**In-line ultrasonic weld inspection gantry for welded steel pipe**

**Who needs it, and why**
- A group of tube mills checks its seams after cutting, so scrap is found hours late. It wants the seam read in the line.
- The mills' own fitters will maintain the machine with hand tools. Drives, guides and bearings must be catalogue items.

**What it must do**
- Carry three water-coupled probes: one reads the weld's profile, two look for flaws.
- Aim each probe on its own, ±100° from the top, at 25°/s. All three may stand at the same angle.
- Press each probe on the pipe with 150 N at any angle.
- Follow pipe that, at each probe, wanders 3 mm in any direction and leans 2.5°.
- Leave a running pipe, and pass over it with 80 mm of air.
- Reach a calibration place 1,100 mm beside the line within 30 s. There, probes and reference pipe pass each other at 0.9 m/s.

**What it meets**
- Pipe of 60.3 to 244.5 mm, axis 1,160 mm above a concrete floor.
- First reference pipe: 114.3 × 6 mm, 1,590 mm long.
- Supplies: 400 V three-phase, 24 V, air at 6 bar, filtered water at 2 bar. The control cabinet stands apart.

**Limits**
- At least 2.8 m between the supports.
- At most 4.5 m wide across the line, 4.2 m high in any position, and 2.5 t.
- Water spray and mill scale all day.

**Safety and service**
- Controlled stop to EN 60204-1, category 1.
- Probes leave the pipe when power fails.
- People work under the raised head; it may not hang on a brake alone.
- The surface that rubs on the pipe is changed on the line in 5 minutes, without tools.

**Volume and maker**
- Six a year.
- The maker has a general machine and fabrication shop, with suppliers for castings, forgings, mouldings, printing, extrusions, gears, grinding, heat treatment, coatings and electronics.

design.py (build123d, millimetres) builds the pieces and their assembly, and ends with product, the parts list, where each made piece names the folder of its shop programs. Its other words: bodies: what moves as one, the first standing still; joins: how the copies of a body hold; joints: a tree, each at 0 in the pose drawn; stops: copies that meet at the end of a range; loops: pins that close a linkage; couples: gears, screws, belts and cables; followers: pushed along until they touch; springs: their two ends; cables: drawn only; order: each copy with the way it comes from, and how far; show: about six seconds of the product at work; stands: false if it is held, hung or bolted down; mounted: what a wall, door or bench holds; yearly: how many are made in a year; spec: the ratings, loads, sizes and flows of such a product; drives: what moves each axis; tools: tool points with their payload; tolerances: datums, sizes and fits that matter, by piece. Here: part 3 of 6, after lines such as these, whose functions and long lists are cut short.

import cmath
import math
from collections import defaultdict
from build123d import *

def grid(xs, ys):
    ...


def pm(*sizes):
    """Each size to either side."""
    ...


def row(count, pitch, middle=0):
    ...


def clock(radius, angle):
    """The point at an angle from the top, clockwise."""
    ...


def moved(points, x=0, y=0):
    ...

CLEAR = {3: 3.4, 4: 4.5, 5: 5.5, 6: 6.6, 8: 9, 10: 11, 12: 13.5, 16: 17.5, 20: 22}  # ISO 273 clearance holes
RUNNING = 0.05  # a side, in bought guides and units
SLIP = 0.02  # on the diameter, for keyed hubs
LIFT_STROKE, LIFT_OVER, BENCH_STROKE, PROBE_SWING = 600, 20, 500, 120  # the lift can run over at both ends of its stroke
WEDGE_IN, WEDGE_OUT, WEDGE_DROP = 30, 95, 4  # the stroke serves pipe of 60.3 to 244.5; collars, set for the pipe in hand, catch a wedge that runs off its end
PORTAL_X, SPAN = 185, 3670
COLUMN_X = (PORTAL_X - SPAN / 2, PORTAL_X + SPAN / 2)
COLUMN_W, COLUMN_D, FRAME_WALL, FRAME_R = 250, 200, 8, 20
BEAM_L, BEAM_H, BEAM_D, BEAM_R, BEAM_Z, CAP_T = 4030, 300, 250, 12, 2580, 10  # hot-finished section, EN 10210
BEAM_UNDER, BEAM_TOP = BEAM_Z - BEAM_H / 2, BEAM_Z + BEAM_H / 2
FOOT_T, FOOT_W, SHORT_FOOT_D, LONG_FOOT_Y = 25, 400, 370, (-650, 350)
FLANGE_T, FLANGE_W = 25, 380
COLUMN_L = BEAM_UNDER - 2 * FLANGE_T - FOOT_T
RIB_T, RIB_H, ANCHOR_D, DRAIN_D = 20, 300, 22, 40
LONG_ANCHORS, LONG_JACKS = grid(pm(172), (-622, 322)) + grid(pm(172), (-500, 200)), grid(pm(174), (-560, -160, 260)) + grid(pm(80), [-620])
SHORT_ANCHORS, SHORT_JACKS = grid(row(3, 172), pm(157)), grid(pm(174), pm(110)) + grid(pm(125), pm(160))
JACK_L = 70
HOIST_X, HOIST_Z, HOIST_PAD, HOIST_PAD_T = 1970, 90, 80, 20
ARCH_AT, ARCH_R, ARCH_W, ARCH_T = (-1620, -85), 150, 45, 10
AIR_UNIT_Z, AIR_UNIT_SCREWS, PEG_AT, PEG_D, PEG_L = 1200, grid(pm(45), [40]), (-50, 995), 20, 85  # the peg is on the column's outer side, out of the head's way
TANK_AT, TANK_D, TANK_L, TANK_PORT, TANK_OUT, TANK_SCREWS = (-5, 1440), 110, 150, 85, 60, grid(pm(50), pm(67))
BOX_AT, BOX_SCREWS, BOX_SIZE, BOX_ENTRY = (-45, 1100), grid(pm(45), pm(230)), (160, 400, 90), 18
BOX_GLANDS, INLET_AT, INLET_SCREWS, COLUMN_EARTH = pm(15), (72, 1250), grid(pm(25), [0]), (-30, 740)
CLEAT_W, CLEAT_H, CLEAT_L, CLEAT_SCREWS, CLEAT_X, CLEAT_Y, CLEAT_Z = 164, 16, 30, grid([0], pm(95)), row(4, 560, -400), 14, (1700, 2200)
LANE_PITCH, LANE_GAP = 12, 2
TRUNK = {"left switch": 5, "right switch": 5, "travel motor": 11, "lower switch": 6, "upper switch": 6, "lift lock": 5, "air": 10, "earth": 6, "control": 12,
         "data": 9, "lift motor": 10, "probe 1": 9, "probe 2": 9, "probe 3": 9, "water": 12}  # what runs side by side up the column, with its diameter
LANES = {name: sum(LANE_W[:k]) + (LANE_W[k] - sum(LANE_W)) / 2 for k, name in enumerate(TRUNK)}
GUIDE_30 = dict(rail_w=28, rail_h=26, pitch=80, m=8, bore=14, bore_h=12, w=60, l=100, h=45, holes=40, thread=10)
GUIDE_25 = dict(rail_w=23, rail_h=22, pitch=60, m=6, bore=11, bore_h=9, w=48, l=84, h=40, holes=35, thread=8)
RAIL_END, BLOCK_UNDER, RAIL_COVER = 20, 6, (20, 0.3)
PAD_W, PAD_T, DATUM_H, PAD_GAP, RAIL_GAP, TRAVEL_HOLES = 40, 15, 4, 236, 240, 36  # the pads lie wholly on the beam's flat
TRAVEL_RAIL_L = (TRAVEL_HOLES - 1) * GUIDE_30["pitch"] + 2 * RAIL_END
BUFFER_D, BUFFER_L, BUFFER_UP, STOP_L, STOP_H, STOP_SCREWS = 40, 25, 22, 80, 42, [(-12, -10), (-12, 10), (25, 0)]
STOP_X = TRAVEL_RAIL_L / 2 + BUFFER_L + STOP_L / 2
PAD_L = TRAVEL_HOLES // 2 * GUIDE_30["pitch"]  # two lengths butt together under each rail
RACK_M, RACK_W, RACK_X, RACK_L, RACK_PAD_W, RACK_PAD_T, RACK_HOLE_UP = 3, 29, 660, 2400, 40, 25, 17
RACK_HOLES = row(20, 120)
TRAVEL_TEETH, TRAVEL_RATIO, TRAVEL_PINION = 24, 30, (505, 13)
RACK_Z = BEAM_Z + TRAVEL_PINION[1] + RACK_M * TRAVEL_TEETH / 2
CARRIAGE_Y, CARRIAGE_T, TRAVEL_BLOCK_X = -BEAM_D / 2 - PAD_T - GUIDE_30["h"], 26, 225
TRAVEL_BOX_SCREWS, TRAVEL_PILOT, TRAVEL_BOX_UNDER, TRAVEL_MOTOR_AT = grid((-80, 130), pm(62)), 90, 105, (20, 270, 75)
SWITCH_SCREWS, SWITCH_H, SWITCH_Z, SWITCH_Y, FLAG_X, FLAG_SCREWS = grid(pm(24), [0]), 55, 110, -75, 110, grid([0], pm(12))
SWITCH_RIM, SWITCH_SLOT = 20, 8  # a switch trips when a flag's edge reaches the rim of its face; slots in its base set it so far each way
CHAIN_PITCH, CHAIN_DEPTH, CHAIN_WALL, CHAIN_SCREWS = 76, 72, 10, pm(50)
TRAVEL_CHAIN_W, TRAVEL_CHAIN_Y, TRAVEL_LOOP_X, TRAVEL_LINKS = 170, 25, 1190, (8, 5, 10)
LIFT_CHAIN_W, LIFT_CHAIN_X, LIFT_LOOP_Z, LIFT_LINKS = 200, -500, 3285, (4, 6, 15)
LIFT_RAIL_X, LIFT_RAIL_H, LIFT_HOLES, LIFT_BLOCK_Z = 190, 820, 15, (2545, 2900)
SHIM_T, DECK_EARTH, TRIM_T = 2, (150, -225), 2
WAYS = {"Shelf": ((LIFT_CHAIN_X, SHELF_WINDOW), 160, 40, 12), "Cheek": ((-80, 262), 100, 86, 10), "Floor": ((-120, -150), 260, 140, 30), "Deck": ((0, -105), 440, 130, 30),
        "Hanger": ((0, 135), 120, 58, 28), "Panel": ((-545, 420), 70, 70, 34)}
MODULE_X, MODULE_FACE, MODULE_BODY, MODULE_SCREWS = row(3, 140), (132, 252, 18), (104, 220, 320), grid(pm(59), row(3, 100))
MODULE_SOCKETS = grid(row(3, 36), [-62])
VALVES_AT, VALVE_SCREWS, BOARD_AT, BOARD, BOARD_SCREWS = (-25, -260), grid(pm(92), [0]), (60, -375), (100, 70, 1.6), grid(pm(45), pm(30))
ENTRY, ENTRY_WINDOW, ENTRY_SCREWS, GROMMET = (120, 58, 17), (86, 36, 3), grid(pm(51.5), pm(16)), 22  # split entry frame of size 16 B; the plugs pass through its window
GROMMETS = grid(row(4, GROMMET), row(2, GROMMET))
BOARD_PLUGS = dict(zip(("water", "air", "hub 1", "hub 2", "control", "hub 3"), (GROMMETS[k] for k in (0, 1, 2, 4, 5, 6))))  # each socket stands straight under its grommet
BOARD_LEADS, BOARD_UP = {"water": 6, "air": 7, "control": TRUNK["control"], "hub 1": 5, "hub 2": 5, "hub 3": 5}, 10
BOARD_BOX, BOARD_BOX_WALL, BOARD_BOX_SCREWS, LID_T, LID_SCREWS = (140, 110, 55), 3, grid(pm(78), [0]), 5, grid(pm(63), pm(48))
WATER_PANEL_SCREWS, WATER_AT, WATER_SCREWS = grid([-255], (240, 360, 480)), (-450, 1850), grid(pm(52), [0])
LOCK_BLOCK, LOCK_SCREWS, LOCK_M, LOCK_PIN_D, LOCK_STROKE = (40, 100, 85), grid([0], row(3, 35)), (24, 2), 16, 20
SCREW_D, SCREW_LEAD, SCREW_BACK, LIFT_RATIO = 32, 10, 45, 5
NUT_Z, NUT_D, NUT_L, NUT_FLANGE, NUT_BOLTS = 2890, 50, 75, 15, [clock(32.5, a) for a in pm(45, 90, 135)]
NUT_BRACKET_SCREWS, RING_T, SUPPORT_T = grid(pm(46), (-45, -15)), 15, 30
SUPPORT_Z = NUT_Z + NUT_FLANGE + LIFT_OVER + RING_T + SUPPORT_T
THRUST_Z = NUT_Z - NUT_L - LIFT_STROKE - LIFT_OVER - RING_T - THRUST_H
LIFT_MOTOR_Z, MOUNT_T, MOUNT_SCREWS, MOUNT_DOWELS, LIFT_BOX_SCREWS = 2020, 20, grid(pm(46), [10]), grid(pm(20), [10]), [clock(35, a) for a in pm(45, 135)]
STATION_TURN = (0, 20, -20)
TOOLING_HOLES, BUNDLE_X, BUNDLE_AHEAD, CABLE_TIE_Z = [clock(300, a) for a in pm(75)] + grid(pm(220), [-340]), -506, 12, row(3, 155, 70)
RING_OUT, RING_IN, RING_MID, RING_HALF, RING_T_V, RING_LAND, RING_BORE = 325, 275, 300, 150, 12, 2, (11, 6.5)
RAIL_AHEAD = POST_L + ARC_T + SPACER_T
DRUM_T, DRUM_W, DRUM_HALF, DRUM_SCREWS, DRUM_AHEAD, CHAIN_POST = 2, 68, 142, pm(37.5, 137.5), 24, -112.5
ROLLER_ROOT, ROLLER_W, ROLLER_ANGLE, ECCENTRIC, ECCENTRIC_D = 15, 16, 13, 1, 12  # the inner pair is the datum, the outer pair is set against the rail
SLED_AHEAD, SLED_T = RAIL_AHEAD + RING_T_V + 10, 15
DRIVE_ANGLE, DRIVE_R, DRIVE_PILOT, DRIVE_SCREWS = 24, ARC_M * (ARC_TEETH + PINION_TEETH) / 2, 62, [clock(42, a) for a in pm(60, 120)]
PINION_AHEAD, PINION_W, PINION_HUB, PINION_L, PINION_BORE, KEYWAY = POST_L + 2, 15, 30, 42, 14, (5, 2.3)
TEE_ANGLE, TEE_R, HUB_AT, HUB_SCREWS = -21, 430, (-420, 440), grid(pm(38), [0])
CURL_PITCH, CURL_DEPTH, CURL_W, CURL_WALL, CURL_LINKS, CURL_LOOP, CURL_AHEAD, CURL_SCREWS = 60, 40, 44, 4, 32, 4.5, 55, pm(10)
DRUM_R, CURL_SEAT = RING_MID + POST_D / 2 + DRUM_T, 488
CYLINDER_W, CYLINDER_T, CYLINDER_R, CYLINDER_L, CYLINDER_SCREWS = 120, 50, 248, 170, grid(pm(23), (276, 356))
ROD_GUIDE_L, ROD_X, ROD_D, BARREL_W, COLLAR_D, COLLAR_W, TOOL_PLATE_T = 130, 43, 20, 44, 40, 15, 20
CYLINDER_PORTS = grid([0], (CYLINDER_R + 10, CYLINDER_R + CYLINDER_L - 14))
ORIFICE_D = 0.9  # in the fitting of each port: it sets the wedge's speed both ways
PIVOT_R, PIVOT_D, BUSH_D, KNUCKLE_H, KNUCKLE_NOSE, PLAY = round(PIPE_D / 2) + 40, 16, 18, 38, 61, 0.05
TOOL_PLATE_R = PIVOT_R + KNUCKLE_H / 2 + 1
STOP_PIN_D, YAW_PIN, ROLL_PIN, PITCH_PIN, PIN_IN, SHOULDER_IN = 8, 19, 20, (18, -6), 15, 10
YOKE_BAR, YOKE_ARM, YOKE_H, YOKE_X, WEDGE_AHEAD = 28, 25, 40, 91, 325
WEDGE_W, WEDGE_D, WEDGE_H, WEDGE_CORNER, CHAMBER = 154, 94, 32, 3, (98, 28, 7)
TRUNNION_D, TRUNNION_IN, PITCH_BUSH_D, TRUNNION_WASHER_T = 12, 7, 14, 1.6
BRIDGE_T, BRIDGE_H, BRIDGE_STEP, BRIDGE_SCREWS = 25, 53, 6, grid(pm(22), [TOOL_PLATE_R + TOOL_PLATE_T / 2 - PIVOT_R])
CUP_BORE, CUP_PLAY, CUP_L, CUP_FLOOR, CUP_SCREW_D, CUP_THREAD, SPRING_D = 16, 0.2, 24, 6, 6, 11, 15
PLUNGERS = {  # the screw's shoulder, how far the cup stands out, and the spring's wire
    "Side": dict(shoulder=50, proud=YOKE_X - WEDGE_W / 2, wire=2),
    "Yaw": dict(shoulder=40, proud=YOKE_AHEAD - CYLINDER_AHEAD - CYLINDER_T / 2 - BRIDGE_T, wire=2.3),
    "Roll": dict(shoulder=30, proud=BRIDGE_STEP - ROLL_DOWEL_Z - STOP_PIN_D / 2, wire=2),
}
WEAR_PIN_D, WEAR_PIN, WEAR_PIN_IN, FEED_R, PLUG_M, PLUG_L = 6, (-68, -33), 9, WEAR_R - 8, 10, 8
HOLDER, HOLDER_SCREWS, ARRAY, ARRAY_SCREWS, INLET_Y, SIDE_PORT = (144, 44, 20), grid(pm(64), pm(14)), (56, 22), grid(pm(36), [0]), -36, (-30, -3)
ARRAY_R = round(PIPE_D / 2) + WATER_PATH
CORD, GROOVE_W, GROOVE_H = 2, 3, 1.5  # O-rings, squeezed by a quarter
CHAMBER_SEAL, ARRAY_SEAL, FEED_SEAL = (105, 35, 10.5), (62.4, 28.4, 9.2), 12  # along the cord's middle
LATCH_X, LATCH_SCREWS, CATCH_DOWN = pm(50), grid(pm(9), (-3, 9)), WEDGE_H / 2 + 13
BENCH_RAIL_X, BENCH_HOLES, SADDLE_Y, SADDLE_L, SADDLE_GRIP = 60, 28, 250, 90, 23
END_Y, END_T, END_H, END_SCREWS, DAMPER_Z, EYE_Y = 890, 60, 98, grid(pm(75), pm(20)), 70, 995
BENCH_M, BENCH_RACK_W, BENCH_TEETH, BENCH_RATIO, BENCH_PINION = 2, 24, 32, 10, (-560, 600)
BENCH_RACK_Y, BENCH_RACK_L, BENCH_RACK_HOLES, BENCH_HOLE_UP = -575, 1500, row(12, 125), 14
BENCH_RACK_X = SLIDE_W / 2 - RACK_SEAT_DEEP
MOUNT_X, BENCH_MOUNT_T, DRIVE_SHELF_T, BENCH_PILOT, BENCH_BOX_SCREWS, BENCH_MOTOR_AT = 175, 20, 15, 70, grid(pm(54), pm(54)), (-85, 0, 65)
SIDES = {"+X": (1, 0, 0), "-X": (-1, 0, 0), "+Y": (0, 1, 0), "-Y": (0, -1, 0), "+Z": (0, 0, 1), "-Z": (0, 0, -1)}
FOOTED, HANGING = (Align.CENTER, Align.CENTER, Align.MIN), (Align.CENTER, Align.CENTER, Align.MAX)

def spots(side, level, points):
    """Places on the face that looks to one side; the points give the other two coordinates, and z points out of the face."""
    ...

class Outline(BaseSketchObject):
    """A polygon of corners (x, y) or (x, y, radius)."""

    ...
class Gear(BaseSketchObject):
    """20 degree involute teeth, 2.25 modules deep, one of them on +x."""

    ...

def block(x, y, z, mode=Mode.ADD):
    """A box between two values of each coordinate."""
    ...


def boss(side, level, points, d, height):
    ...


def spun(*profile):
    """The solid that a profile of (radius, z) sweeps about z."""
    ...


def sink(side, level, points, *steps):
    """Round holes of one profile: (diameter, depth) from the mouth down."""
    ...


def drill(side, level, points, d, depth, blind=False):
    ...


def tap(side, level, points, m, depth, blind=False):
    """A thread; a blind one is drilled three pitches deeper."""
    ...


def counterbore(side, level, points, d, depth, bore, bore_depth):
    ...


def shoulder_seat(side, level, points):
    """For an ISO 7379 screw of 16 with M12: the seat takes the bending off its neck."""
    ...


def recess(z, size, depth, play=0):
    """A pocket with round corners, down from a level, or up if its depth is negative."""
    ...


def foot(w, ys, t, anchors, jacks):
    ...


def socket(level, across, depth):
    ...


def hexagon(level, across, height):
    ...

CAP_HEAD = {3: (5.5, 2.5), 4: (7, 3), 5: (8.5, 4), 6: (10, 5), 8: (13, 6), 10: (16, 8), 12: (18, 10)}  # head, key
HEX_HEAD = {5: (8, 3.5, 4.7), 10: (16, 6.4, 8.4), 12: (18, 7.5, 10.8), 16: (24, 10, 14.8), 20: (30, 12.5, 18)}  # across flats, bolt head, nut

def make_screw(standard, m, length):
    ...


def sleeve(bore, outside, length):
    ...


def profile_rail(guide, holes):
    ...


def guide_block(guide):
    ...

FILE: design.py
def make_travel_rail():
    (w, t), top = RAIL_COVER, GUIDE_30["rail_h"]
    with BuildPart() as piece:
        add(profile_rail(GUIDE_30, TRAVEL_HOLES))
        block(pm(TRAVEL_RAIL_L / 2), pm(w / 2 + RUNNING), (top - t, top), Mode.SUBTRACT)
    return piece.part


def make_rail_cover():
    with BuildPart() as piece:
        Box(TRAVEL_RAIL_L, *RAIL_COVER, align=HANGING)
    return piece.part


def make_lift_rail():
    return profile_rail(GUIDE_30, LIFT_HOLES)


def make_bench_rail():
    return profile_rail(GUIDE_25, BENCH_HOLES)


def make_guide_block():
    return guide_block(GUIDE_30)


def make_bench_block():
    return guide_block(GUIDE_25)


def rack(module, width, length, gap_at, holes, hole_up, m):
    """Teeth down, the pitch line on y = 0."""
    step, slope, points = math.pi * module, math.tan(math.radians(20)), []
    for k in range(math.ceil((-length / 2 - gap_at) / step + 0.5), math.floor((length / 2 - gap_at) / step + 0.5)):
        x, wide, narrow = gap_at + k * step, step / 4 + module * slope, step / 4 - 1.25 * module * slope
        points += [(x - wide, -module), (x - narrow, 1.25 * module), (x + narrow, 1.25 * module), (x + wide, -module)]
    with BuildPart() as piece:
        with BuildSketch():
            Outline((-length / 2, -module), *points, (length / 2, -module), (length / 2, width - module), (-length / 2, width - module))
        extrude(amount=width)
        counterbore("+Z", width, grid(holes, [hole_up]), CLEAR[m], width, CAP_HEAD[m][0] + 1, m + 1)
    return piece.part


def make_travel_rack():
    return rack(RACK_M, RACK_W, RACK_L, TRAVEL_PINION[0] - RACK_X, RACK_HOLES, RACK_HOLE_UP, 8)


def make_bench_rack():
    return rack(BENCH_M, BENCH_RACK_W, BENCH_RACK_L, BENCH_PINION[0] - BENCH_RACK_Y, BENCH_RACK_HOLES, BENCH_HOLE_UP, 6)


def keyed_pinion(module, teeth, width, bore):
    with BuildPart() as piece:
        with BuildSketch():
            Gear(module, teeth)
            Circle((bore + SLIP) / 2, mode=Mode.SUBTRACT)
            Rectangle(bore / 2 + 3.3, 8, align=(Align.MIN, Align.CENTER), mode=Mode.SUBTRACT)
        extrude(amount=width)
    return piece.part


def make_pinion_washer():
    return sleeve(CLEAR[8], 36, END_WASHER_T)


def make_bearing_washer():
    return sleeve(CLEAR[8], 28, END_WASHER_T)


def make_travel_pinion():
    return keyed_pinion(RACK_M, TRAVEL_TEETH, RACK_W - 2, 30)


def make_bench_pinion():
    return keyed_pinion(BENCH_M, BENCH_TEETH, BENCH_RACK_W - 2, 25)


# Servo gearmotors: motor flange and length, rotor shaft, and how far it reaches into the gearbox
SERVOS = {"travel": (130, 355, 22, 219.8), "lift": (80, 190, 19, 49.8), "probe": (60, 115, 14, 39.8), "bench": (80, 205, 19, 54.8)}
SOCKET_L, PLUG_THREAD, MOTOR_PLUG_L, SENSOR_PLUG_L = 12, 8, 55, 40
END_WASHER_T, CENTRE_THREAD = 4, 19  # DIN 332 centre hole M8
TRAVEL_OUT, BENCH_OUT = CARRIAGE_T + 34, MOUNT_X - BENCH_RACK_X - 1  # from a gearbox's flange to its pinion's far face


def servo(size, length, shaft):
    """Stator housing, then brake and encoder under a round cover; one M23 socket for all three looks to +x."""
    with BuildPart() as piece:
        with BuildSketch():
            RectangleRounded(size, size, size / 8)
        extrude(amount=size / 8)
        with BuildSketch() as stator:
            Rectangle(size, size)
            chamfer(stator.vertices(), size / 6)
        extrude(amount=0.55 * length)
        add(spun((0, 0), (0.48 * size, 0), (0.48 * size, 0.68 * length), (size / 2, 0.68 * length), (size / 2, 0.72 * length), (0.48 * size, 0.72 * length),
                 (0.48 * size, length - size / 12), (0.4 * size, length), (0, length)))
        boss("+X", 0, [(0, 0.4 * length)], 23, size / 2 + SOCKET_L)
        drill("-Z", 0, [(0, 0)], shaft + 2 * RUNNING, 0.9 * length)
        drill("-Z", 15, [(0, 0)], 0.5 * size, 0.4 * length)
    return piece.part


def rotor(size, length, shaft, nose):
    with BuildPart() as piece:
        boss("+Z", -nose, [(0, 0)], shaft, nose + 0.9 * length - 1)
        boss("+Z", 15 + RUNNING, [(0, 0)], 0.5 * size - 1, 0.4 * length - 2 * RUNNING)
    return piece.part


def output_shaft(d, out, key, key_l, wheel, wheel_z, wheel_t):
    """With its DIN 6885 key, and the last wheel or planet carrier inside the gearbox."""
    with BuildPart() as piece:
        add(spun((0, -out), (d / 2 - 1, -out), (d / 2, 1 - out), (d / 2, wheel_z), (wheel / 2, wheel_z), (wheel / 2, wheel_z + wheel_t), (0, wheel_z + wheel_t)))
        block((0, d / 2 + 0.38 * key), pm(key / 2), (2 - out, key_l - out))
    return piece.part


def pinion_shaft(d, out, width, *wheel):
    """The pinion stands against a collar, and 1 mm proud of the end so that its washer clamps it."""
    with BuildPart() as piece:
        add(output_shaft(d, out - 1, 8, width - 2, *wheel))
        boss("+Z", width - out, [(0, 0)], d + 8, out - width - 11)
        tap("-Z", 1 - out, [(0, 0)], 8, CENTRE_THREAD)
    return piece.part


def output_room(d, pilot_l, wheel, wheel_z, wheel_t):
    drill("-Z", -pilot_l, [(0, 0)], d + 2 * RUNNING, pilot_l + wheel_z)
    drill("-Z", wheel_z - RUNNING, [(0, 0)], wheel + 1, wheel_t + 2 * RUNNING)


def make_travel_motor():
    size, length, shaft = SERVOS["travel"][:3]
    with BuildPart() as piece:
        add(servo(size, length, shaft))
        with Locations(*((x, y, 25) for x, y in grid(row(5, 16), pm(size / 2)))):
            Box(5, 10, 0.45 * length, align=FOOTED)  # cooling ribs
        block((-size / 2 - 20, -size / 2), pm(38), (45, 0.5 * length))  # terminal box
    return piece.part


def make_travel_rotor():
    return rotor(*SERVOS["travel"])


def make_travel_gearbox():
    x, top, z = TRAVEL_MOTOR_AT
    with BuildPart() as piece:
        with BuildSketch():
            Outline((-95, -85, 8), (150, -85, 8), (150, 80, 8), (-95, 80, 8))
        extrude(amount=12)
        with BuildSketch(Plane.XY.offset(12)):
            Outline((-60, -TRAVEL_BOX_UNDER, 10), (75, -TRAVEL_BOX_UNDER, 10), (75, 145, 10), (-40, 145, 10), (-60, 70, 20))
        extrude(amount=123)
        boss("+Z", 135, [(0, 0)], 128, 14)
        cover_screws = [clock(52, a) for a in range(0, 360, 90)]
        drill("+Z", 149, cover_screws, 12, 6)
        boss("+Z", 143, cover_screws, 10, 5)
        boss("+Y", 145, [(x, z)], 100, top - 145)
        boss("+Y", 175, [(x, z)], 124, 14)
        boss("-Y", top, [(x, z)], 130, 30)
        boss("-Y", top - 30, moved([clock(57, a) for a in row(4, 90)], x, z), 13, 8)
        boss("-Z", 0, [(0, 0)], TRAVEL_PILOT - RUNNING, 10)
        drill("+Z", 12, TRAVEL_BOX_SCREWS, CLEAR[10], 12)
        output_room(30, 10, 100, 60, 30)
        drill("+Y", top, [(x, z)], SERVOS["travel"][2] + 2 * RUNNING, top - 40)
    return piece.part


def make_travel_output():
    return pinion_shaft(30, TRAVEL_OUT, RACK_W - 2, 100, 60, 30)


def make_lift_motor():
    return servo(*SERVOS["lift"][:3])


def make_lift_rotor():
    return rotor(*SERVOS["lift"])


def make_lift_gearbox():
    with BuildPart() as piece:
        Cylinder(40, 90, align=FOOTED)
        block(pm(40), pm(40), (70, 90))
        boss("-Z", 0, [(0, 0)], 60 - RUNNING, 3)
        tap("-Z", 0, LIFT_BOX_SCREWS, 6, 12)
        output_room(20, 3, 50, 25, 15)
        drill("+Z", 90, [(0, 0)], SERVOS["lift"][2] + 2 * RUNNING, 50)
    return piece.part


def make_lift_output():
    return output_shaft(20, 50, 6, 24, 50, 25, 15)


def make_probe_motor():
    return servo(*SERVOS["probe"][:3])


def make_probe_rotor():
    return rotor(*SERVOS["probe"])

def make_probe_gearbox():
    with BuildPart() as piece:
        Cylinder(50, 8, align=FOOTED)
        Cylinder(30, 70, align=FOOTED)
        boss("-Z", 0, [(0, 0)], DRIVE_PILOT - RUNNING, 14)
        drill("+Z", 8, DRIVE_SCREWS, CLEAR[5], 8)
        output_room(PINION_BORE, 14, 44, 18, 12)
        drill("+Z", 70, [(0, 0)], SERVOS["probe"][2] + 2 * RUNNING, 40)
    return piece.part


def make_probe_output():
    return output_shaft(PINION_BORE - 0.01, SLED_AHEAD + SLED_T - PINION_AHEAD, 4.98, 38, 44, 18, 12)


def make_bench_motor():
    return servo(*SERVOS["bench"][:3])


def make_bench_rotor():
    return rotor(*SERVOS["bench"])


def make_bench_gearbox():
    x, y, z = BENCH_MOTOR_AT
    with BuildPart() as piece:
        with BuildSketch():
            RectangleRounded(130, 130, 10)
        extrude(amount=10)
        block(pm(45), pm(45), (10, 110))
        boss("+X", x, [(y, z)], 78, -x)
        boss("-Z", 0, [(0, 0)], BENCH_PILOT - RUNNING, 10)
        drill("+Z", 10, BENCH_BOX_SCREWS, CLEAR[8], 10)
        output_room(25, 10, 60, 50, 30)
        drill("-X", x, [(y, z)], SERVOS["bench"][2] + 2 * RUNNING, -x - 25)
    return piece.part


def make_bench_output():
    return pinion_shaft(25, BENCH_OUT, BENCH_RACK_W - 2, 60, 50, 30)


SCREW_KEY, LOCK_NUT_T = (-50, -28), 9


def make_ball_screw():
    top = SUPPORT_Z - THRUST_Z
    with BuildPart() as piece:
        add(spun((0, -52), (9, -52), (10, -51), (10, -12), (12.5, -12), (12.5, 30), (SCREW_D / 2, 30), (SCREW_D / 2, top - 25), (13, top - 25), (13, top - 15), (10, top - 15), (10, top - 3), (9, top - 2), (0, top - 2)))
        block((6.5, 10), pm(3), SCREW_KEY, Mode.SUBTRACT)
        tap("+Z", top - 2, [(0, 0)], 8, CENTRE_THREAD)
    return piece.part


def make_screw_key():
    with BuildPart() as piece:
        block((6.5, 12.5), pm(3), SCREW_KEY)
    return piece.part


def make_ball_nut():
    with BuildPart() as piece:
        with BuildSketch():
            Circle(40)
            Rectangle(80, 62, mode=Mode.INTERSECT)
        extrude(amount=NUT_FLANGE)
        Cylinder(NUT_D / 2 - RUNNING / 2, NUT_L, align=HANGING)
        drill("+Z", NUT_FLANGE, [(0, 0)], SCREW_D + 2 * RUNNING, NUT_FLANGE + NUT_L)
        drill("+Z", NUT_FLANGE, NUT_BOLTS, CLEAR[8], NUT_FLANGE)
    return piece.part


def make_thrust_inner():
    return sleeve(25, 39, 30)


def make_thrust_outer():
    return sleeve(39.1, 52, 30)


def make_support_inner():
    return sleeve(20, 28.6, 14)


def make_support_outer():
    return sleeve(28.7, 47, 14)


def make_lock_nut():
    with BuildPart() as piece:
        add(sleeve(25, 38, LOCK_NUT_T))
        with PolarLocations(19, 4):
            Box(4, 5, LOCK_NUT_T, align=FOOTED, mode=Mode.SUBTRACT)
    return piece.part


def make_coupling():  # its jaws still drive if the spider fails
    with BuildPart() as piece:
        add(spun((10, 0), (32.5, 0), (32.5, 20), (31, 20), (31, 38), (32.5, 38), (32.5, 58), (10, 58)))
        block((0, 12.8), pm(3), (0, 58), Mode.SUBTRACT)
    return piece.part


LOCK_NECK, LOCK_PIN_BACK, LOCK_SENSOR = 24, 10, (0, 25, 7)


def make_lock_body():  # its hexagon bears on z = 0
    thread = LOCK_BLOCK[0]
    with BuildPart() as piece:
        add(spun((0, -thread), (LOCK_M[0] / 2 - 1, -thread), (LOCK_M[0] / 2, 1 - thread), (LOCK_M[0] / 2, 0), (11, 0), (11, LOCK_NECK), (0, LOCK_NECK)))
        hexagon(0, 27, 14)
        boss("+Y", 0, [(0, LOCK_SENSOR[2])], 9, LOCK_SENSOR[1])
        drill("-Z", -thread, [(0, 0)], LOCK_PIN_D + 2 * RUNNING, thread + LOCK_PIN_BACK)
        drill("+Z", LOCK_NECK, [(0, 0)], 8 + 2 * RUNNING, LOCK_NECK)
    return piece.part


def make_lock_pin():
    tip, r, knob = -LOCK_BLOCK[0], LOCK_PIN_D / 2, LOCK_NECK + LOCK_STROKE
    with BuildPart() as piece:
        add(spun((0, tip), (r - 1.5, tip), (r, tip + 1.5), (r, LOCK_PIN_BACK), (4, LOCK_PIN_BACK), (4, knob), (11, knob), (11, knob + 12), (16.5, knob + 17), (16.5, knob + 22), (13, knob + 25), (0, knob + 25)))
    return piece.part


def make_buffer_ring():
    return sleeve(34, 48, RING_T)


def make_buffer():
    """A steel plate is bonded to each end, so that the slotted striker squeezes its whole section."""
    rim, waist, plate = BUFFER_D / 2, BUFFER_D / 2 - 0.5, 2
    with BuildPart() as piece:
        add(spun((0, -10), (4, -10), (4, 0), (rim, 0), (rim, plate), (waist, plate), (waist, BUFFER_L - plate), (rim, BUFFER_L - plate), (rim, BUFFER_L), (0, BUFFER_L)))
    return piece.part


def make_damper():
    reach = END_Y - SADDLE_Y - SADDLE_L / 2 - BENCH_STROKE
    with BuildPart() as piece:
        add(spun((0, -18), (6, -18), (6, 0), (13, 0), (13, reach - 35), (4, reach - 35), (4, reach - 12), (10, reach - 12), (10, reach), (0, reach)))
    return piece.part


def bent_bar(path, d):
    with BuildSketch(Plane(path @ 0, z_dir=path % 0)) as section:
        Circle(d / 2)
    sweep(section.sketch, path)


def make_hoist_ring():
    with BuildPart() as piece:
        add(spun((0, -28), (10, -28), (10, 0), (36, 0), (36, 26), (30, 34), (0, 34)))
        sink("+Z", 34, [clock(19, a) for a in row(4, 90)], (11, 0), (11, 5))
        with BuildLine(Plane.XY.offset(17)) as link:
            FilletPolyline((20, -5), (66, -5), (34, -150), (-34, -150), (-66, -5), (-20, -5), radius=22)
        bent_bar(link.wire(), 18)
    return piece.part


def make_anchor():
    with BuildPart() as piece:
        add(spun((0, -FOOT_T), (10, -FOOT_T), (10, 0), (18.5, 0), (18.5, 3), (0, 3)))
        hexagon(3, *HEX_HEAD[20][:2])
    return piece.part


def make_eye_bolt():
    with BuildPart() as piece:
        add(spun((0, -20), (6, -20), (6, 0), (15, 0), (13, 10), (0, 10)))
        with Locations(Pos(0, 0, 32) * Rot(90, 0, 0)):
            Torus(21, 6)
    return piece.part


def make_limit_switch():
    with BuildPart() as piece:
        Box(60, 40, 8, align=FOOTED)
        Box(36, 40, SWITCH_H, align=FOOTED)
        boss("-Y", -20, [(0, 25)], 12, SOCKET_L)
        with BuildSketch():
            with Locations(*SWITCH_SCREWS):
                SlotCenterToCenter(2 * SWITCH_SLOT, CLEAR[5], rotation=90)
        extrude(amount=8, mode=Mode.SUBTRACT)
    return piece.part


def make_air_unit():
    """Shut-off valve, filter and regulator on a wall bracket; z points away from the column."""
    with BuildPart() as piece:
        block(pm(90), (-25, 55), (0, 4))
        block((-135, 95), pm(25), (4, 64))
        boss("-Y", -25, [(-60, 34)], 48, 115)
        boss("+Y", 25, [(0, 34)], 46, 50)
        boss("-Y", -25, [(50, 34)], 36, 55)
        boss("+Z", 64, [(0, 0)], 42, 18)
        boss("+Y", 25, [(72, 34)], 18, 25)
        drill("+Z", 4, AIR_UNIT_SCREWS, CLEAR[6], 4)
    return piece.part


def make_air_knob():
    with BuildPart() as piece:
        block((-135, -90), (25, 60), (12, 58))
    return piece.part


def make_air_tank():
    """It lies across the column on two feet, with a port at each end; the vent at its lowest point also drains it."""
    with BuildPart() as piece:
        for x in pm(50):
            block((x - 12, x + 12), pm(78), (0, 4))
            block((x - 12, x + 12), pm(25), (0, TANK_OUT))
        boss("+X", -TANK_L / 2, [(0, TANK_OUT)], TANK_D, TANK_L)
        boss("+X", -TANK_PORT, [(0, TANK_OUT)], 20, 2 * TANK_PORT)
        boss("-Y", 5 - TANK_D / 2, [(0, TANK_OUT)], 12, 25)
        drill("+Z", 4, TANK_SCREWS, CLEAR[6], 4)
    return piece.part


def make_connector_box():
    w, h, d = BOX_SIZE
    with BuildPart() as piece:
        Box(w, h + 90, 3, align=FOOTED)
        Box(w, h, d, align=FOOTED)
        block(pm(w / 2 - 2), pm(h / 2 - 2), (3, d - 2), Mode.SUBTRACT)
        block(pm(w / 2 - 2), (h / 2, h / 2 + BOX_ENTRY), (20, 50))  # cable entry frame with grommets
        boss("-Y", -h / 2, grid(BOX_GLANDS, [45]), 17, BOX_ENTRY)
        for y in (-110, 0):
            block(pm(50), (y - 22, y + 22), (d, d + 30))  # 24 V and signals
        boss("+X", w / 2, grid(row(5, 50, -40), [d / 2]), 23, 20)  # one socket for each servo
        boss("+Z", d, grid(pm(35), [65]), 12, SOCKET_L)  # Ethernet, and the stop circuit
        drill("+Z", 3, BOX_SCREWS, CLEAR[8], 3)
    return piece.part


def make_water_inlet():
    with BuildPart() as piece:
        Box(64, 40, 4, align=FOOTED)
        Box(30, 60, 36, align=FOOTED)
        boss("+Y", -55, [(0, 20)], 18, 110)
        block(pm(5), (-55, 8), (36, 41))
        drill("+Z", 4, INLET_SCREWS, CLEAR[6], 4)
    return piece.part


LUG_END = (0, 28, 4)


def make_earth_lug():
    with BuildPart() as piece:
        Cylinder(6, 1.5, align=FOOTED)
        block(pm(3), (0, 16), (0, 1.5))
        boss("+Y", 14, [(0, LUG_END[2])], 7.8, LUG_END[1] - 14)
        drill("+Z", 1.5, [(0, 0)], 6.4, 1.5)
    return piece.part


def make_cleat_lining():
    with BuildPart() as piece:
        Box(CLEAT_L, CLEAT_W - 4, CLEAT_H, align=FOOTED)
        for y, d in zip(LANES.values(), TRUNK.values()):
            drill("+X", CLEAT_L / 2, [(y, CLEAT_H / 2)], d, CLEAT_L)
    return piece.part


def make_cable_tie():
    """A tie round three lines, on its adhesive mount."""
    w, h, band = 3 * LANE_PITCH - 0.6, 13, 1.1
    with BuildPart() as piece:
        Box(25, 25, 2, align=FOOTED)
        Box(10, 12, BUNDLE_AHEAD - h / 2 + band, align=FOOTED)
        with BuildSketch(Plane.XZ):
            with Locations((0, BUNDLE_AHEAD)):
                RectangleRounded(w, h, 6)
                RectangleRounded(w - 2 * band, h - 2 * band, 6 - band, mode=Mode.SUBTRACT)
        extrude(amount=2.4, both=True)
    return piece.part


def make_trim(way, depth):
    """It lines a cable way, with its lip on z = 0."""
    w, h, r = WAYS[way][1:]
    with BuildPart() as piece:
        for more, amount in ((0, -depth), (2 * TRIM_T, TRIM_T)):
            with BuildSketch():
                RectangleRounded(w + 2 * more, h + 2 * more, r + more)
                RectangleRounded(w - 2 * TRIM_T, h - 2 * TRIM_T, r - TRIM_T, mode=Mode.SUBTRACT)
            extrude(amount=amount)
    return piece.part


def make_stop_button():
    with BuildPart() as piece:
        add(spun((0, 0), (15, 0), (15, 18), (20, 20), (20, 28), (12, 34), (0, 35)))
    return piece.part


def make_bench_socket():
    with BuildPart() as piece:
        Box(45, 125, 5, align=FOOTED)
        Box(45, 95, 55, align=FOOTED)
        drill("+Z", 5, grid([0], pm(55)), CLEAR[5], 5)
    return piece.part


def make_motor_plug():
    with BuildPart() as piece:
        with BuildSketch():
            RectangleRounded(75, 50, 10)
        extrude(amount=60)
    return piece.part


def make_module():
    (w, h, t), (bw, bh, bd) = MODULE_FACE, MODULE_BODY
    with BuildPart() as piece:
        with BuildSketch():
            RectangleRounded(w, h, 6)
        extrude(amount=t)
        Box(bw, bh, bd, align=HANGING)
        with BuildSketch(Plane.XY.offset(t)):
            with Locations(*MODULE_SOCKETS):
                RectangleRounded(24, 84, 5)
            with Locations((40, 92)):
                Circle(8)
        extrude(amount=6)
        boss("+Z", t + 6, [(x, y + v) for x, y in MODULE_SOCKETS[1:] for v in pm(35)], 7, 3)  # screws of the spare sockets' covers
        boss("+Z", t, moved(MODULE_SOCKETS, y=60) + [(0, 104)], 8, 2)  # lamps, and the screw of the front frame
        counterbore("+Z", t, MODULE_SCREWS, CLEAR[4], t, 8, 8)
    return piece.part


def make_module_handle():
    with BuildPart() as piece:
        with BuildLine(Plane.XZ) as bow:
            FilletPolyline((-45, 0), (-45, 24), (45, 24), (45, 0), radius=12)
        bent_bar(bow.wire(), 10)
    return piece.part


def make_probe_plug():
    with BuildPart() as piece:
        with BuildSketch():
            RectangleRounded(30, 90, 8)
        extrude(amount=50)
        with BuildSketch():
            RectangleRounded(24, 84, 5)
        extrude(amount=6, mode=Mode.SUBTRACT)
        boss("-Y", -45, [(0, 39)], 16, 22)
    return piece.part


def make_air_valves():  # each station has its valve, and on that its own proportional regulator
    with BuildPart() as piece:
        Box(200, 80, 10, align=FOOTED)
        Box(168, 80, 30, align=FOOTED)
        with Locations(*grid(row(3, 40, 20), [0])):
            Box(26, 110, 70, align=FOOTED)
            Box(36, 60, 110, align=FOOTED)
        block((-80, -44), pm(40), (30, 60))  # inlet and multi-pole socket
        drill("+Z", 10, VALVE_SCREWS, CLEAR[5], 10)
    return piece.part


def make_water_valves():
    with BuildPart() as piece:
        Box(120, 50, 6, align=FOOTED)
        Box(90, 50, 45, align=FOOTED)
        boss("+Z", 45, grid(row(3, 30), [0]), 24, 35)
        drill("+Z", 6, WATER_SCREWS, CLEAR[5], 6)
    return piece.part


def make_breather():
    with BuildPart() as piece:
        add(spun((0, -15), (6, -15), (6, 0), (8, 0), (8, 22), (0, 24)))
        hexagon(0, 19, 8)
    return piece.part


def make_board_box():
    (w, d, h), wall = BOARD_BOX, BOARD_BOX_WALL
    with BuildPart() as piece:
        with BuildSketch():
            RectangleRounded(w, d, 7)
        extrude(amount=h)
        Box(w + 32, 40, wall, align=FOOTED)
        recess(h, (w, d, 7), h - wall, -wall)
        boss("+Z", 0, LID_SCREWS, 12, h)
        boss("+Z", 0, BOARD_SCREWS, 7, BOARD_UP)
        tap("+Z", h, LID_SCREWS, 4, 10)
        tap("+Z", BOARD_UP, BOARD_SCREWS, 3, 8)
        drill("+Z", wall, BOARD_BOX_SCREWS, CLEAR[5], wall)
    return piece.part


def make_board_lid():
    with BuildPart() as piece:
        with BuildSketch():
            RectangleRounded(*BOARD_BOX[:2], 7)
        extrude(amount=LID_T)
        recess(LID_T, ENTRY_WINDOW, LID_T)
        tap("+Z", LID_T, ENTRY_SCREWS, 5, LID_T)
        drill("+Z", LID_T, LID_SCREWS, CLEAR[4], LID_T)
    return piece.part


def make_entry_frame():  # its halves close round a slit grommet on each cable; two grommets are blind
    w, d, h = ENTRY
    with BuildPart() as piece:
        with BuildSketch():
            RectangleRounded(w, d, 6)
        extrude(amount=h)
        with BuildSketch(Plane.XY.offset(h)):
            with Locations(*GROMMETS):
                RectangleRounded(GROMMET - 2, GROMMET - 2, 2)
        extrude(amount=1)
        for name, at in BOARD_PLUGS.items():
            drill("-Z", 0, [at], BOARD_LEADS[name], h + 1)
        drill("+Z", h, ENTRY_SCREWS, CLEAR[5], h)
    return piece.part


HUB_PORTS = grid(row(3, 20), [0])


def screwed_plug(m, across, length):
    """The socket's end meets it on z = 0."""
    with BuildPart() as piece:
        add(spun((0, 0), (m / 2, 0), (m / 2, -PLUG_THREAD), (across / 2, -PLUG_THREAD), (across / 2, 6), (across / 2 - 1, 6), (across / 2 - 1, 0.6 * length), (0.3 * across, length), (0, length)))
    return piece.part


def make_sensor_plug():
    return screwed_plug(12, 15, SENSOR_PLUG_L)


def make_sensor_cap():
    return screwed_plug(12, 15, 12)


def make_motor_connector():
    return screwed_plug(23, 27, MOTOR_PLUG_L)


def make_air_fitting():
    with BuildPart() as piece:
        add(spun((ORIFICE_D / 2, -6), (5, -6), (5, 0), (6, 0), (6, 16), (2, 16), (2, -4), (ORIFICE_D / 2, -4)))
    return piece.part


def make_sensor_hub():
    with BuildPart() as piece:
        with BuildSketch():
            RectangleRounded(90, 32, 6)
        extrude(amount=18)
        boss("+Z", 18, HUB_PORTS, 12, SOCKET_L)
        drill("+Z", 18, HUB_SCREWS, CLEAR[4], 18)
    return piece.part


def roller_axle():
    """From the back of the carriage plate, at z = 0."""
    near = SLED_AHEAD - RAIL_AHEAD - RING_T_V / 2 - ROLLER_W / 2
    far = near + ROLLER_W
    add(spun((0, 0), (10, 0), (10, near + 3), (8, near + 3), (8, far - 3), (10, far - 3), (10, far), (0, far)))
    socket(far, 6, 5)


def make_roller_stud():
    with BuildPart() as piece:
        roller_axle()
        boss("-Z", 0, [(0, 0)], 10, SLED_T - 1)
    return piece.part


ECCENTRIC_L = 30


def make_eccentric_stud():
    """A key in its end turns it from the front and holds it while the nut is tightened."""
    with BuildPart() as piece:
        roller_axle()
        boss("-Z", 0, [(ECCENTRIC, 0)], ECCENTRIC_D - SLIP, SLED_T - 1)
        boss("-Z", 0, [(ECCENTRIC, 0)], 10, ECCENTRIC_L)
        with BuildSketch(Plane.XY.offset(-ECCENTRIC_L)):
            with Locations((ECCENTRIC, 0)):
                RegularPolygon(2.5, 6, major_radius=False)
        extrude(amount=5, mode=Mode.SUBTRACT)
    return piece.part


def make_roller_washer():
    return sleeve(10.5, 20, 2)


def make_roller_wheel():
    half, land = ROLLER_W / 2, RING_LAND / 2
    right = [(10.5, half), (ROLLER_ROOT + half - land - 1, half), (ROLLER_ROOT + half - land - 1, half - 1), (ROLLER_ROOT - 0.5, land - 0.5)]
    bore = [(8 + RUNNING, half - 3 - RUNNING), (10.5, half - 3 - RUNNING)]
    with BuildPart() as piece:
        add(spun(*bore, *right, *((r, -z) for r, z in (bore + right)[::-1])))
    return piece.part


PISTON_R = CYLINDER_R + 15 + WEDGE_IN


def make_cylinder_body():
    """Each guide rod runs in two ball bushings, at the ends of the wide housing."""
    top = CYLINDER_R + CYLINDER_L
    with BuildPart() as piece:
        block(pm(CYLINDER_W / 2), pm(CYLINDER_T / 2), (CYLINDER_R, CYLINDER_R + ROD_GUIDE_L))
        block(pm(BARREL_W / 2), pm(CYLINDER_T / 2), (CYLINDER_R, top))
        for x in pm(11):
            block((x - 2, x + 2), (-CYLINDER_T / 2, 4 - CYLINDER_T / 2), (CYLINDER_R, top), Mode.SUBTRACT)  # switch grooves
        drill("-Z", CYLINDER_R, grid(pm(ROD_X), [0]), ROD_D + 2 * RUNNING, ROD_GUIDE_L)
        drill("-Z", CYLINDER_R, [(0, 0)], 16 + 2 * RUNNING, 20)
        drill("-Z", PISTON_R - WEDGE_IN, [(0, 0)], 32, WEDGE_IN + WEDGE_OUT + 12)
        counterbore("-Y", -CYLINDER_T / 2, CYLINDER_SCREWS, CLEAR[8], CYLINDER_T, 14, 1)
        tap("-Y", -CYLINDER_T / 2, CYLINDER_PORTS, 10, 7)
    return piece.part


def make_cylinder_rods():
    with BuildPart() as piece:
        block(pm(CYLINDER_W / 2 - 1), pm(CYLINDER_T / 2), (TOOL_PLATE_R, TOOL_PLATE_R + TOOL_PLATE_T))
        boss("+Z", TOOL_PLATE_R, grid(pm(ROD_X), [0]), ROD_D, CYLINDER_R + ROD_GUIDE_L + WEDGE_IN + COLLAR_W - TOOL_PLATE_R)
        boss("+Z", TOOL_PLATE_R, [(0, 0)], 26, CYLINDER_R - WEDGE_OUT - 1 - TOOL_PLATE_R)
        boss("+Z", TOOL_PLATE_R, [(0, 0)], 16, PISTON_R - TOOL_PLATE_R)
        boss("+Z", PISTON_R, [(0, 0)], 32 - 2 * RUNNING, 12)
        shoulder_seat("-Z", TOOL_PLATE_R, [(0, 0)])
        drill("-Z", TOOL_PLATE_R, [(0, -YAW_PIN)], STOP_PIN_D, 12)
        tap("-Y", -CYLINDER_T / 2, moved(BRIDGE_SCREWS, y=PIVOT_R), 6, 13)
    return piece.part


def make_stop_collar():  # slit to one side, with its screw across the slit
    with BuildPart() as piece:
        add(sleeve(ROD_D, COLLAR_D, COLLAR_W))
        block(pm(0.8), (-COLLAR_D / 2, 0), (0, COLLAR_W), Mode.SUBTRACT)
        boss("+X", -4, [(-15, COLLAR_W / 2)], 6, 8)
        drill("+X", COLLAR_D / 2, [(-15, COLLAR_W / 2)], 10.5, COLLAR_D / 2 - 9)
    return piece.part


def shoulder_screw(d, length, m, thread, head, head_h):
    """ISO 7379; the shoulder stands on z = 0."""
    with BuildPart() as piece:
        add(spun((0, -thread), (m / 2 - 1, -thread), (m / 2, 1 - thread), (m / 2, 0), (d / 2, 0), (d / 2, length), (head / 2, length), (head / 2, length + head_h), (0, length + head_h)))
        socket(length + head_h, d / 2, head_h / 2)
    return piece.part


def make_yaw_screw():
    return shoulder_screw(PIVOT_D - SLIP, SHOULDER_IN + KNUCKLE_H + 2, 12, 18, 24, 11)


def make_roll_screw():
    return shoulder_screw(PIVOT_D - SLIP, SHOULDER_IN + YOKE_BAR + 2, 12, 18, 24, 11)


def make_plunger_screw(kind):
    return shoulder_screw(CUP_SCREW_D, PLUNGERS[kind]["shoulder"], 5, 9.5, 10, 4.5)


def make_trunnion_washer():
    return sleeve(6.4, 18, TRUNNION_WASHER_T)


def make_flanged_bush():
    with BuildPart() as piece:
        add(spun((PIVOT_D / 2 + PLAY, -12), (BUSH_D / 2, -12), (BUSH_D / 2, 0), (12, 0), (12, 1 - PLAY), (PIVOT_D / 2 + PLAY, 1 - PLAY)))
    return piece.part


def make_pitch_bush():
    with BuildPart() as piece:
        add(spun((TRUNNION_D / 2 + PLAY, -19), (PITCH_BUSH_D / 2, -19), (PITCH_BUSH_D / 2, 0), (10, 0), (10, 1), (TRUNNION_D / 2 + PLAY, 1)))
    return piece.part


def o_ring(w, d, r):
    """As it lies in its groove."""
    with BuildSketch() as line:
        RectangleRounded(w, d, r)
    with BuildPart() as piece:
        bent_bar(line.face().outer_wire(), CORD)
    return piece.part


def make_chamber_seal():
    return o_ring(*CHAMBER_SEAL)


def make_array_seal():
    return o_ring(*ARRAY_SEAL)


def make_feed_seal():
    with BuildPart() as piece:
        Torus(FEED_SEAL / 2, CORD / 2)
    return piece.part


def make_array():
    """Its face stands in the water column, curved about the axis of the pipe in hand; it stays in that size's holder."""
    w, d = ARRAY
    with BuildPart() as piece:
        with BuildSketch():
            RectangleRounded(w, d, 6)
        extrude(amount=32, both=True)
        with BuildSketch():
            RectangleRounded(w + 28, d + 14, 4)
        extrude(amount=6)
        with Locations(Pos(0, 0, -PIVOT_R - WEDGE_H / 2 - HOLDER[2]) * Rot(90, 0, 0)):
            Cylinder(ARRAY_R, 2 * d, mode=Mode.SUBTRACT)
        boss("+Z", 32, [(0, 0)], 16, 16)
        drill("+Z", 6, ARRAY_SCREWS, CLEAR[4], 6)
    return piece.part


def make_check_probe():
    with BuildPart() as piece:
        add(spun((0, -15), (5, -15), (5, 0), (7, 0), (7, 22), (4, 24), (4, 36), (0, 36)))
    return piece.part


def make_water_coupling():
    with BuildPart() as piece:
        add(spun((3, -13), (6, -13), (6, 0), (8, 0), (8, 26), (11, 26), (11, 48), (8, 48), (8, 68), (3, 68)))
        with BuildSketch(Plane.XY, Plane.XY.offset(50)):
            RegularPolygon(9.5, 6, major_radius=False)
            Circle(4, mode=Mode.SUBTRACT)
        extrude(amount=14)
    return piece.part


def make_brass_plug():
    return make_screw("ISO4026", PLUG_M, PLUG_L)


def make_latch():
    """A draw latch: base, lever and the eye that pulls on the catch."""
    down = CATCH_DOWN
    with BuildPart() as piece:
        with BuildSketch():
            with Locations((0, 3)):
                RectangleRounded(26, 24, 3)
        extrude(amount=1.5)
        block(pm(4.5), (-8, 30), (1.5, 11))
        block(pm(2.5), (-down, 0), (5, 9))
        boss("+Z", 5, [(0, -down)], 12, 4)
        drill("+Z", 9, [(0, -down)], 6, 4)
        drill("+Z", 1.5, LATCH_SCREWS, CLEAR[3], 1.5)
    return piece.part


def make_catch():
    with BuildPart() as piece:
        add(spun((0, -7), (2.5, -7), (2.5, 0), (7, 0), (7, 2), (6.2, 2.5), (7, 3), (7, 5), (3, 5), (3, 12), (0, 12)))
        socket(12, 3, 3)
    return piece.part


def chain_link(pitch, depth, width, wall, plate=0, holes=(), hole=0):
    """Outer plates with eyes behind, inner plates with pins ahead. An end link has a plate on one side in place of the two cross bars."""
    r, inside, play = depth / 2, width / 2 - wall, 0.1
    with BuildPart() as piece:
        for own, other, start, thick in ((0, pitch, inside + wall / 2 + play, wall / 2 - play), (pitch, 0, inside, wall / 2 - play)):
            with BuildSketch(Plane.XY.offset(start), Plane.XY.offset(-start - thick)):
                with Locations((own, 0)):
                    Circle(r)
                with Locations(((own + abs(other - 0.8 * r)) / 2, 0)):
                    Rectangle(pitch - 0.8 * r, depth)
                with Locations((other, 0)):
                    Circle(r + 0.5, mode=Mode.SUBTRACT)
            extrude(amount=thick)
        for side in (-1, 1):
            block((r + 1, pitch - r - 1), pm(r), (side * inside, side * width / 2))
            boss("+Z" if side > 0 else "-Z", side * inside, [(pitch, 0)], depth / 3, wall - 1)
            block((0.35 * pitch, 0.48 * pitch), pm(r / 2), (side * width / 2, side * (width / 2 - 0.6)), Mode.SUBTRACT)  # moulded recess
            if not plate:
                block((0.32 * pitch, 0.72 * pitch), (side * (r - 0.4 * wall), side * (r - wall)), pm(inside))
        drill("+Z", width / 2, [(0, 0)], depth / 3 + 2 * play, width)
        if plate:
            block((0.8 * r, 0.85 * pitch), (plate * r, plate * (r - wall)), pm(inside))
            drill("+Y" if plate > 0 else "-Y", plate * r, grid([pitch / 2], holes), hole, wall)
    return piece.part


TRAVEL_LINK, LIFT_LINK = ((CHAIN_PITCH, CHAIN_DEPTH, width, CHAIN_WALL) for width in (TRAVEL_CHAIN_W, LIFT_CHAIN_W))
RING_LINK = (CURL_PITCH, CURL_DEPTH, CURL_W, CURL_WALL)


def make_travel_link():
    return chain_link(*TRAVEL_LINK)


def make_travel_foot_link():
    return chain_link(*TRAVEL_LINK, -1, CHAIN_SCREWS, CLEAR[8])


def make_travel_head_link():
    return chain_link(*TRAVEL_LINK, 1, CHAIN_SCREWS, CLEAR[8])


def make_lift_link():
    return chain_link(*LIFT_LINK)


def make_lift_end_link():
    return chain_link(*LIFT_LINK, -1, CHAIN_SCREWS, 8)


def make_ring_link():
    return chain_link(*RING_LINK)


def make_ring_foot_link():
    return chain_link(*RING_LINK, -1, CURL_SCREWS, CLEAR[5])


def make_ring_head_link():
    return chain_link(*RING_LINK, 1, CURL_SCREWS, CLEAR[5])


# ---------------------------------------------------------------- where each copy goes, in the order of assembly

PLACES, BODIES, JOINS, ORDER = defaultdict(list), defaultdict(list), [], []
FRONT, BACK, SIDE, FLIP = Rot(90, 0, 0), Rot(90, 0, 0) * Rot(0, 180, 0), Location(Plane.YZ), Rot(180, 0, 0)
HEADS = {"Cap screw": "ISO4762", "Button screw": "ISO7380", "Countersunk screw": "ISO10642", "Set screw": "ISO4026", "Bolt": "ISO4017"}


def where(place, *at):
    return [round(v, 3) for v in (place * Pos(*at)).position]


def heading(place, way):
    return [round(v, 6) + 0 for v in (place * Pos(*SIDES.get(way, way))).position - place.position]


def standing(origin, out, up=(0, 0, 1)):
    """The place of a rib or gusset whose base points out."""
    return Location(Plane(origin, x_dir=out, z_dir=Vector(out).cross(Vector(up))))


def join(kind, first, *others):
    JOINS.extend([a, b, kind] for a in first for some in others for b in some)


def pair(kind, first, second):
    JOINS.extend([a, b, kind] for a, b in zip(first, second))


class Group:
    """What is built aside, step by step, and then fitted as one."""

    def __init__(self, name, body):
        self.name, self.body, self.steps = name, body, []

    def copy(self, piece, place, body=None):
        PLACES[piece].append(place)
        BODIES[body or self.body].append(f"{piece}-{len(PLACES[piece])}")
        return BODIES[body or self.body][-1]

    def put(self, piece, *places, way="+Z", travel=100, body=None, **more):
        """Each copy comes from that side of its own."""
        names, ways = [self.copy(piece, place, body) for place in places], defaultdict(list)
        for name, place in zip(names, places):
            ways[tuple(heading(place, way))].append(name)
        self.steps += [{"put": some, **(more or {"from": list(w), "travel": travel})} for w, some in ways.items()]
        return names

    def unit(self, *parts, way="+Z", travel=100):
        """The parts (piece, place, body) of one bought unit."""
        names = [self.copy(*part) for part in parts]
        self.steps.append({"put": names, "from": heading(parts[0][1], way), "travel": travel})
        return names

    def screws(self, kind, m, length, frame, side, level, points, body=None):
        return self.put(f"{kind} M{m}x{length}", *(frame * p for p in spots(side, level, points)), travel=length + 5, body=body)

    def nuts(self, piece, frame, side, level, points, body=None):
        return self.put(piece, *(frame * p for p in spots(side, level, points)), travel=20, body=body)

    def sidelong(self, piece, frame, side, level, points, travel):
        """For what lies between a column's foot and its flange: it comes in from the front or the back."""
        names = []
        for p, place in zip(points, spots(side, level, points)):
            names += self.put(piece, frame * place, path=[[travel * v for v in SIDES[side]], [0, math.copysign(300, p[1]), 0]])
        return names

    def pins(self, kind, d, length, into, frame, side, level, points, body=None):
        names = self.put(f"{kind} {d}x{length}", *(frame * p for p in spots(side, level, points)), travel=length + 15, body=body)
        join("press", into, names)
        return names

    def fit(self, group, way=None, travel=100, **more):
        ORDER.append({"group": group.name, "steps": group.steps})
        self.steps.append({"put": ["@" + group.name], **({"from": list(SIDES.get(way, way)), "travel": travel} if way else {}), **more})


class Chain:
    """A cable chain in the xy plane of its frame, as complex numbers. Its pins lie on a fixed run, on a loop, and on a run that one joint moves."""

    def __init__(self, name, frame, size, count, joint, ends, fixed, moving, last_fixed, loop, limits):
        self.name, self.frame, self.pitch, self.count, self.joint, self.limits = name, frame, size[0], count, joint, limits
        self.fixed, self.moving, self.last_fixed, self.loop = fixed, moving, last_fixed, loop
        self.bodies = [ends[0], *(f"{name} {k}" for k in range(1, count - 1)), ends[1]]
        pins = self.pins(0)
        self.places = [frame * Pos(a.real, a.imag) * Rot(0, 0, math.degrees(cmath.phase(b - a))) for a, b in zip(pins, pins[1:])]

    def pins(self, value):
        a, b = round(self.last_fixed(value)), round(self.last_fixed(value) + self.loop)
        pins, chord = [self.fixed(k) for k in range(a + 1)], self.moving(b, value) - self.fixed(a)
        low, high = 0, math.pi / (b - a)
        for _ in range(40):
            half = (low + high) / 2
            low, high = (half, high) if self.pitch * math.sin((b - a) * half) > abs(chord) * math.sin(half) else (low, half)
        for k in range(b - a):
            pins.append(pins[-1] + cmath.rect(self.pitch, cmath.phase(chord) + (2 * k + 1 + a - b) * half))
        return pins + [self.moving(k, value) for k in range(b + 1, self.count + 1)]

    def bends(self, value):
        pins = self.pins(value)
        return {body: math.degrees(cmath.phase((c - b) / (b - a))) for body, a, b, c in zip(self.bodies[1:-1], pins, pins[1:], pins[2:])}

    def lay(self, group, foot, link, head):
        for piece, place, body in zip([foot, *[link] * (self.count - 2), head], self.places, self.bodies):
            group.put(piece, place, body=body, in_place="opened")

    def end(self, k):
        """The middle of the first or the last link."""
        return self.places[k] * Pos(self.pitch / 2, 0)

def straight_chain(name, frame, size, links, height, joint, ends):
    """The frame's origin is the middle of the fixed end link."""
    fixed, loop, count = links[0], links[1], sum(links)
    return Chain(name, frame, size, count, joint, ends, lambda k: complex((k - 0.5) * CHAIN_PITCH), lambda k, mm: complex((2 * fixed + loop - k - 0.5) * CHAIN_PITCH + mm, height),
                 lambda mm: fixed + mm / 2 / CHAIN_PITCH, loop, (0, 38))


def ring_chain(k):
    """It lies on the drum, bends back, and ends on the probe carriage."""
    inner, outer = (complex(r + CURL_DEPTH / 2, CURL_PITCH / 2) for r in (DRUM_R, CURL_SEAT))
    step_in, step_out = (2 * math.degrees(cmath.phase(corner)) for corner in (inner, outer))
    fixed_at = lambda pin: CHAIN_POST + (pin - 0.5) * step_in
    moving_at = lambda pin, turn: STATION_TURN[k] + turn + (CURL_LINKS - pin - 0.5) * step_out
    return Chain(f"ring {k + 1} link", station(k, False) * FRONT * Pos(0, 0, CURL_AHEAD), RING_LINK, CURL_LINKS, f"probe {k + 1}", ("lift", f"probe {k + 1}"),
                 lambda pin: complex(*clock(abs(inner), fixed_at(pin))), lambda pin, turn: complex(*clock(abs(outer), moving_at(pin, turn))),
                 lambda turn: (moving_at(CURL_LOOP, turn) - fixed_at(0)) / (step_in + step_out), CURL_LOOP, (-step_in, 50))


def gearmotor(group, name, frame, motor_at, shaft_turn, shaft_body, rotor_body):
    return group.unit((f"{name} gearbox", frame), (f"{name} output", frame * Rot(0, 0, shaft_turn), shaft_body),
                      (f"{name} motor", frame * motor_at), (f"{name} rotor", frame * motor_at, rotor_body))


def motor_socket(name, motor):
    size, length = SERVOS[name][:2]
    return motor * Pos(size / 2 + SOCKET_L, 0, 0.4 * length) * SIDE


def sensor_hub(group, place, ports=HUB_PORTS):
    group.put("Sensor hub", place)
    group.screws("Cap screw", 4, 30, place, "+Z", 18, HUB_SCREWS)
    for p in HUB_PORTS:
        group.put("Sensor plug" if p in ports else "Sensor cap", place * Pos(*p, 18 + SOCKET_L), travel=20)


def end_washer(group, piece, place, body):
    group.put(piece, place, body=body)
    group.screws("Button screw", 8, 20, place, "+Z", END_WASHER_T, [(0, 0)], body=body)


def earth(group, place):
    """The paint is masked under the lug."""
    group.put("Earth lug", place)
    group.screws("Cap screw", 6, 10, place, "+Z", 1.5, [(0, 0)])


TRIMS = {}


def trim(group, way, plate, face, depth, turned_over=False):
    TRIMS[way] = depth
    join("glue", plate, group.put(f"{way} trim", face * Pos(*WAYS[way][0]) * Rot(180 * turned_over, 0, 0), travel=25))


def level_on(group, frame, jacks):
    group.sidelong("Nut M16", frame, "+Z", FOOT_T, jacks, 320)
    group.sidelong(f"Bolt M16x{JACK_L}", frame, "+Z", JACK_L, jacks, 320)


HOSE_PEG = Pos(COLUMN_X[0] - COLUMN_W / 2, *PEG_AT) * Rot(0, 0, -90) * FRONT


def build_leg(name, x):
    leg, at, top = Group(name.lower(), "frame"), Pos(x, 0, 0), FOOT_T + COLUMN_L
    long_foot = name == "Left column"
    plate = leg.put("Long foot" if long_foot else "Short foot", at)
    column = leg.put(name, Pos(x, 0, FOOT_T + COLUMN_L / 2))
    flange = leg.put("Top flange", Pos(x, 0, top))
    join("weld", column, plate, flange)
    for side in (-1, 1):
        out, face = (side, 0, 0), x + side * COLUMN_W / 2
        join("weld", leg.put("Top gusset", standing((face, 0, top), out, (0, 0, -1)), way="+X"), column, flange)
        if long_foot:
            rib = leg.put("Long rib", Pos(face + side * RIB_T / 2, 0, FOOT_T) * SIDE, way=(0, 0, side))
            join("weld", rib, column, plate)
            join("weld", leg.put("Rib gusset", *(standing((face + side * RIB_T, y, FOOT_T), out) for y in pm(80)), way="+X"), rib, plate)
        else:
            join("weld", leg.put("Foot gusset", *(standing((face, y, FOOT_T), out) for y in pm(60)), way="+X"), column, plate)
            join("weld", leg.put("Foot gusset", *(standing((x + u, side * COLUMN_D / 2, FOOT_T), (0, side, 0)) for u in pm(85)), way="+X"), column, plate)
    if long_foot:
        join("weld", column, leg.put("Hose peg", HOSE_PEG))
    level_on(leg, at, LONG_JACKS if long_foot else SHORT_JACKS)
    return leg


BEAM_FACE = Pos(PORTAL_X, -BEAM_D / 2, BEAM_Z) * FRONT
RAIL_SEATS, PAD_SEATS = ([BEAM_FACE * Pos(0, z, PAD_T) for z in pm(gap / 2)] for gap in (RAIL_GAP, PAD_GAP))
STOP_SEATS = [seat * Rot(0, 0, a) * Pos(STOP_X, 0) for seat in PAD_SEATS for a in (180, 0)]
RACK_SEAT = Pos(RACK_X, -BEAM_D / 2 - RACK_PAD_T, RACK_Z) * FRONT


def build_beam():
    group = Group("beam", "frame")
    beam = group.put("Beam", Pos(PORTAL_X, 0, BEAM_Z))
    join("weld", beam,
         group.put("Beam cap", *(Pos(PORTAL_X, 0, BEAM_Z) * Rot(0, 0, a) * Pos(BEAM_L / 2, 0, 0) * SIDE for a in (0, 180))),
         group.put("Beam seat", *(Pos(x, 0, BEAM_UNDER - FLANGE_T) for x in COLUMN_X), way="-Z"),
         group.put("Rail pad", *(seat * Pos(-PAD_L / 2, 0, -PAD_T) * Rot(0, 0, a) for seat, a in zip(PAD_SEATS, (180, 0)))),
         group.put("Rail pad", *(seat * Pos(PAD_L / 2, 0, -PAD_T) * Rot(0, 0, a) for seat, a in zip(PAD_SEATS, (180, 0)))),
         group.put("Stop pad", *(stop * Pos(0, 0, -PAD_T) for stop in STOP_SEATS)),
         group.put("Rack pad", RACK_SEAT * Pos(0, RACK_HOLE_UP, -RACK_PAD_T)),
         group.put("Cable arch", Pos(*ARCH_AT, BEAM_TOP) * FRONT, way="+Y"),
         group.put("Hoist pad", *(BEAM_FACE * Pos(x, HOIST_Z) for x in pm(HOIST_X))))
    return group


def lay_rail(group, piece, seat, guide, holes, length):
    rail = group.put(piece, seat)
    group.screws("Cap screw", guide["m"], length, seat, "+Z", guide["rail_h"] - guide["bore_h"], grid(row(holes, guide["pitch"]), [0]))
    return rail


def limit_switch(group, place, length=16):
    group.put("Limit switch", place)
    group.screws("Cap screw", 5, length, place, "+Z", 8, SWITCH_SCREWS)
    group.put("Sensor plug", place * Pos(0, -20 - SOCKET_L, 25) * FRONT, travel=12)
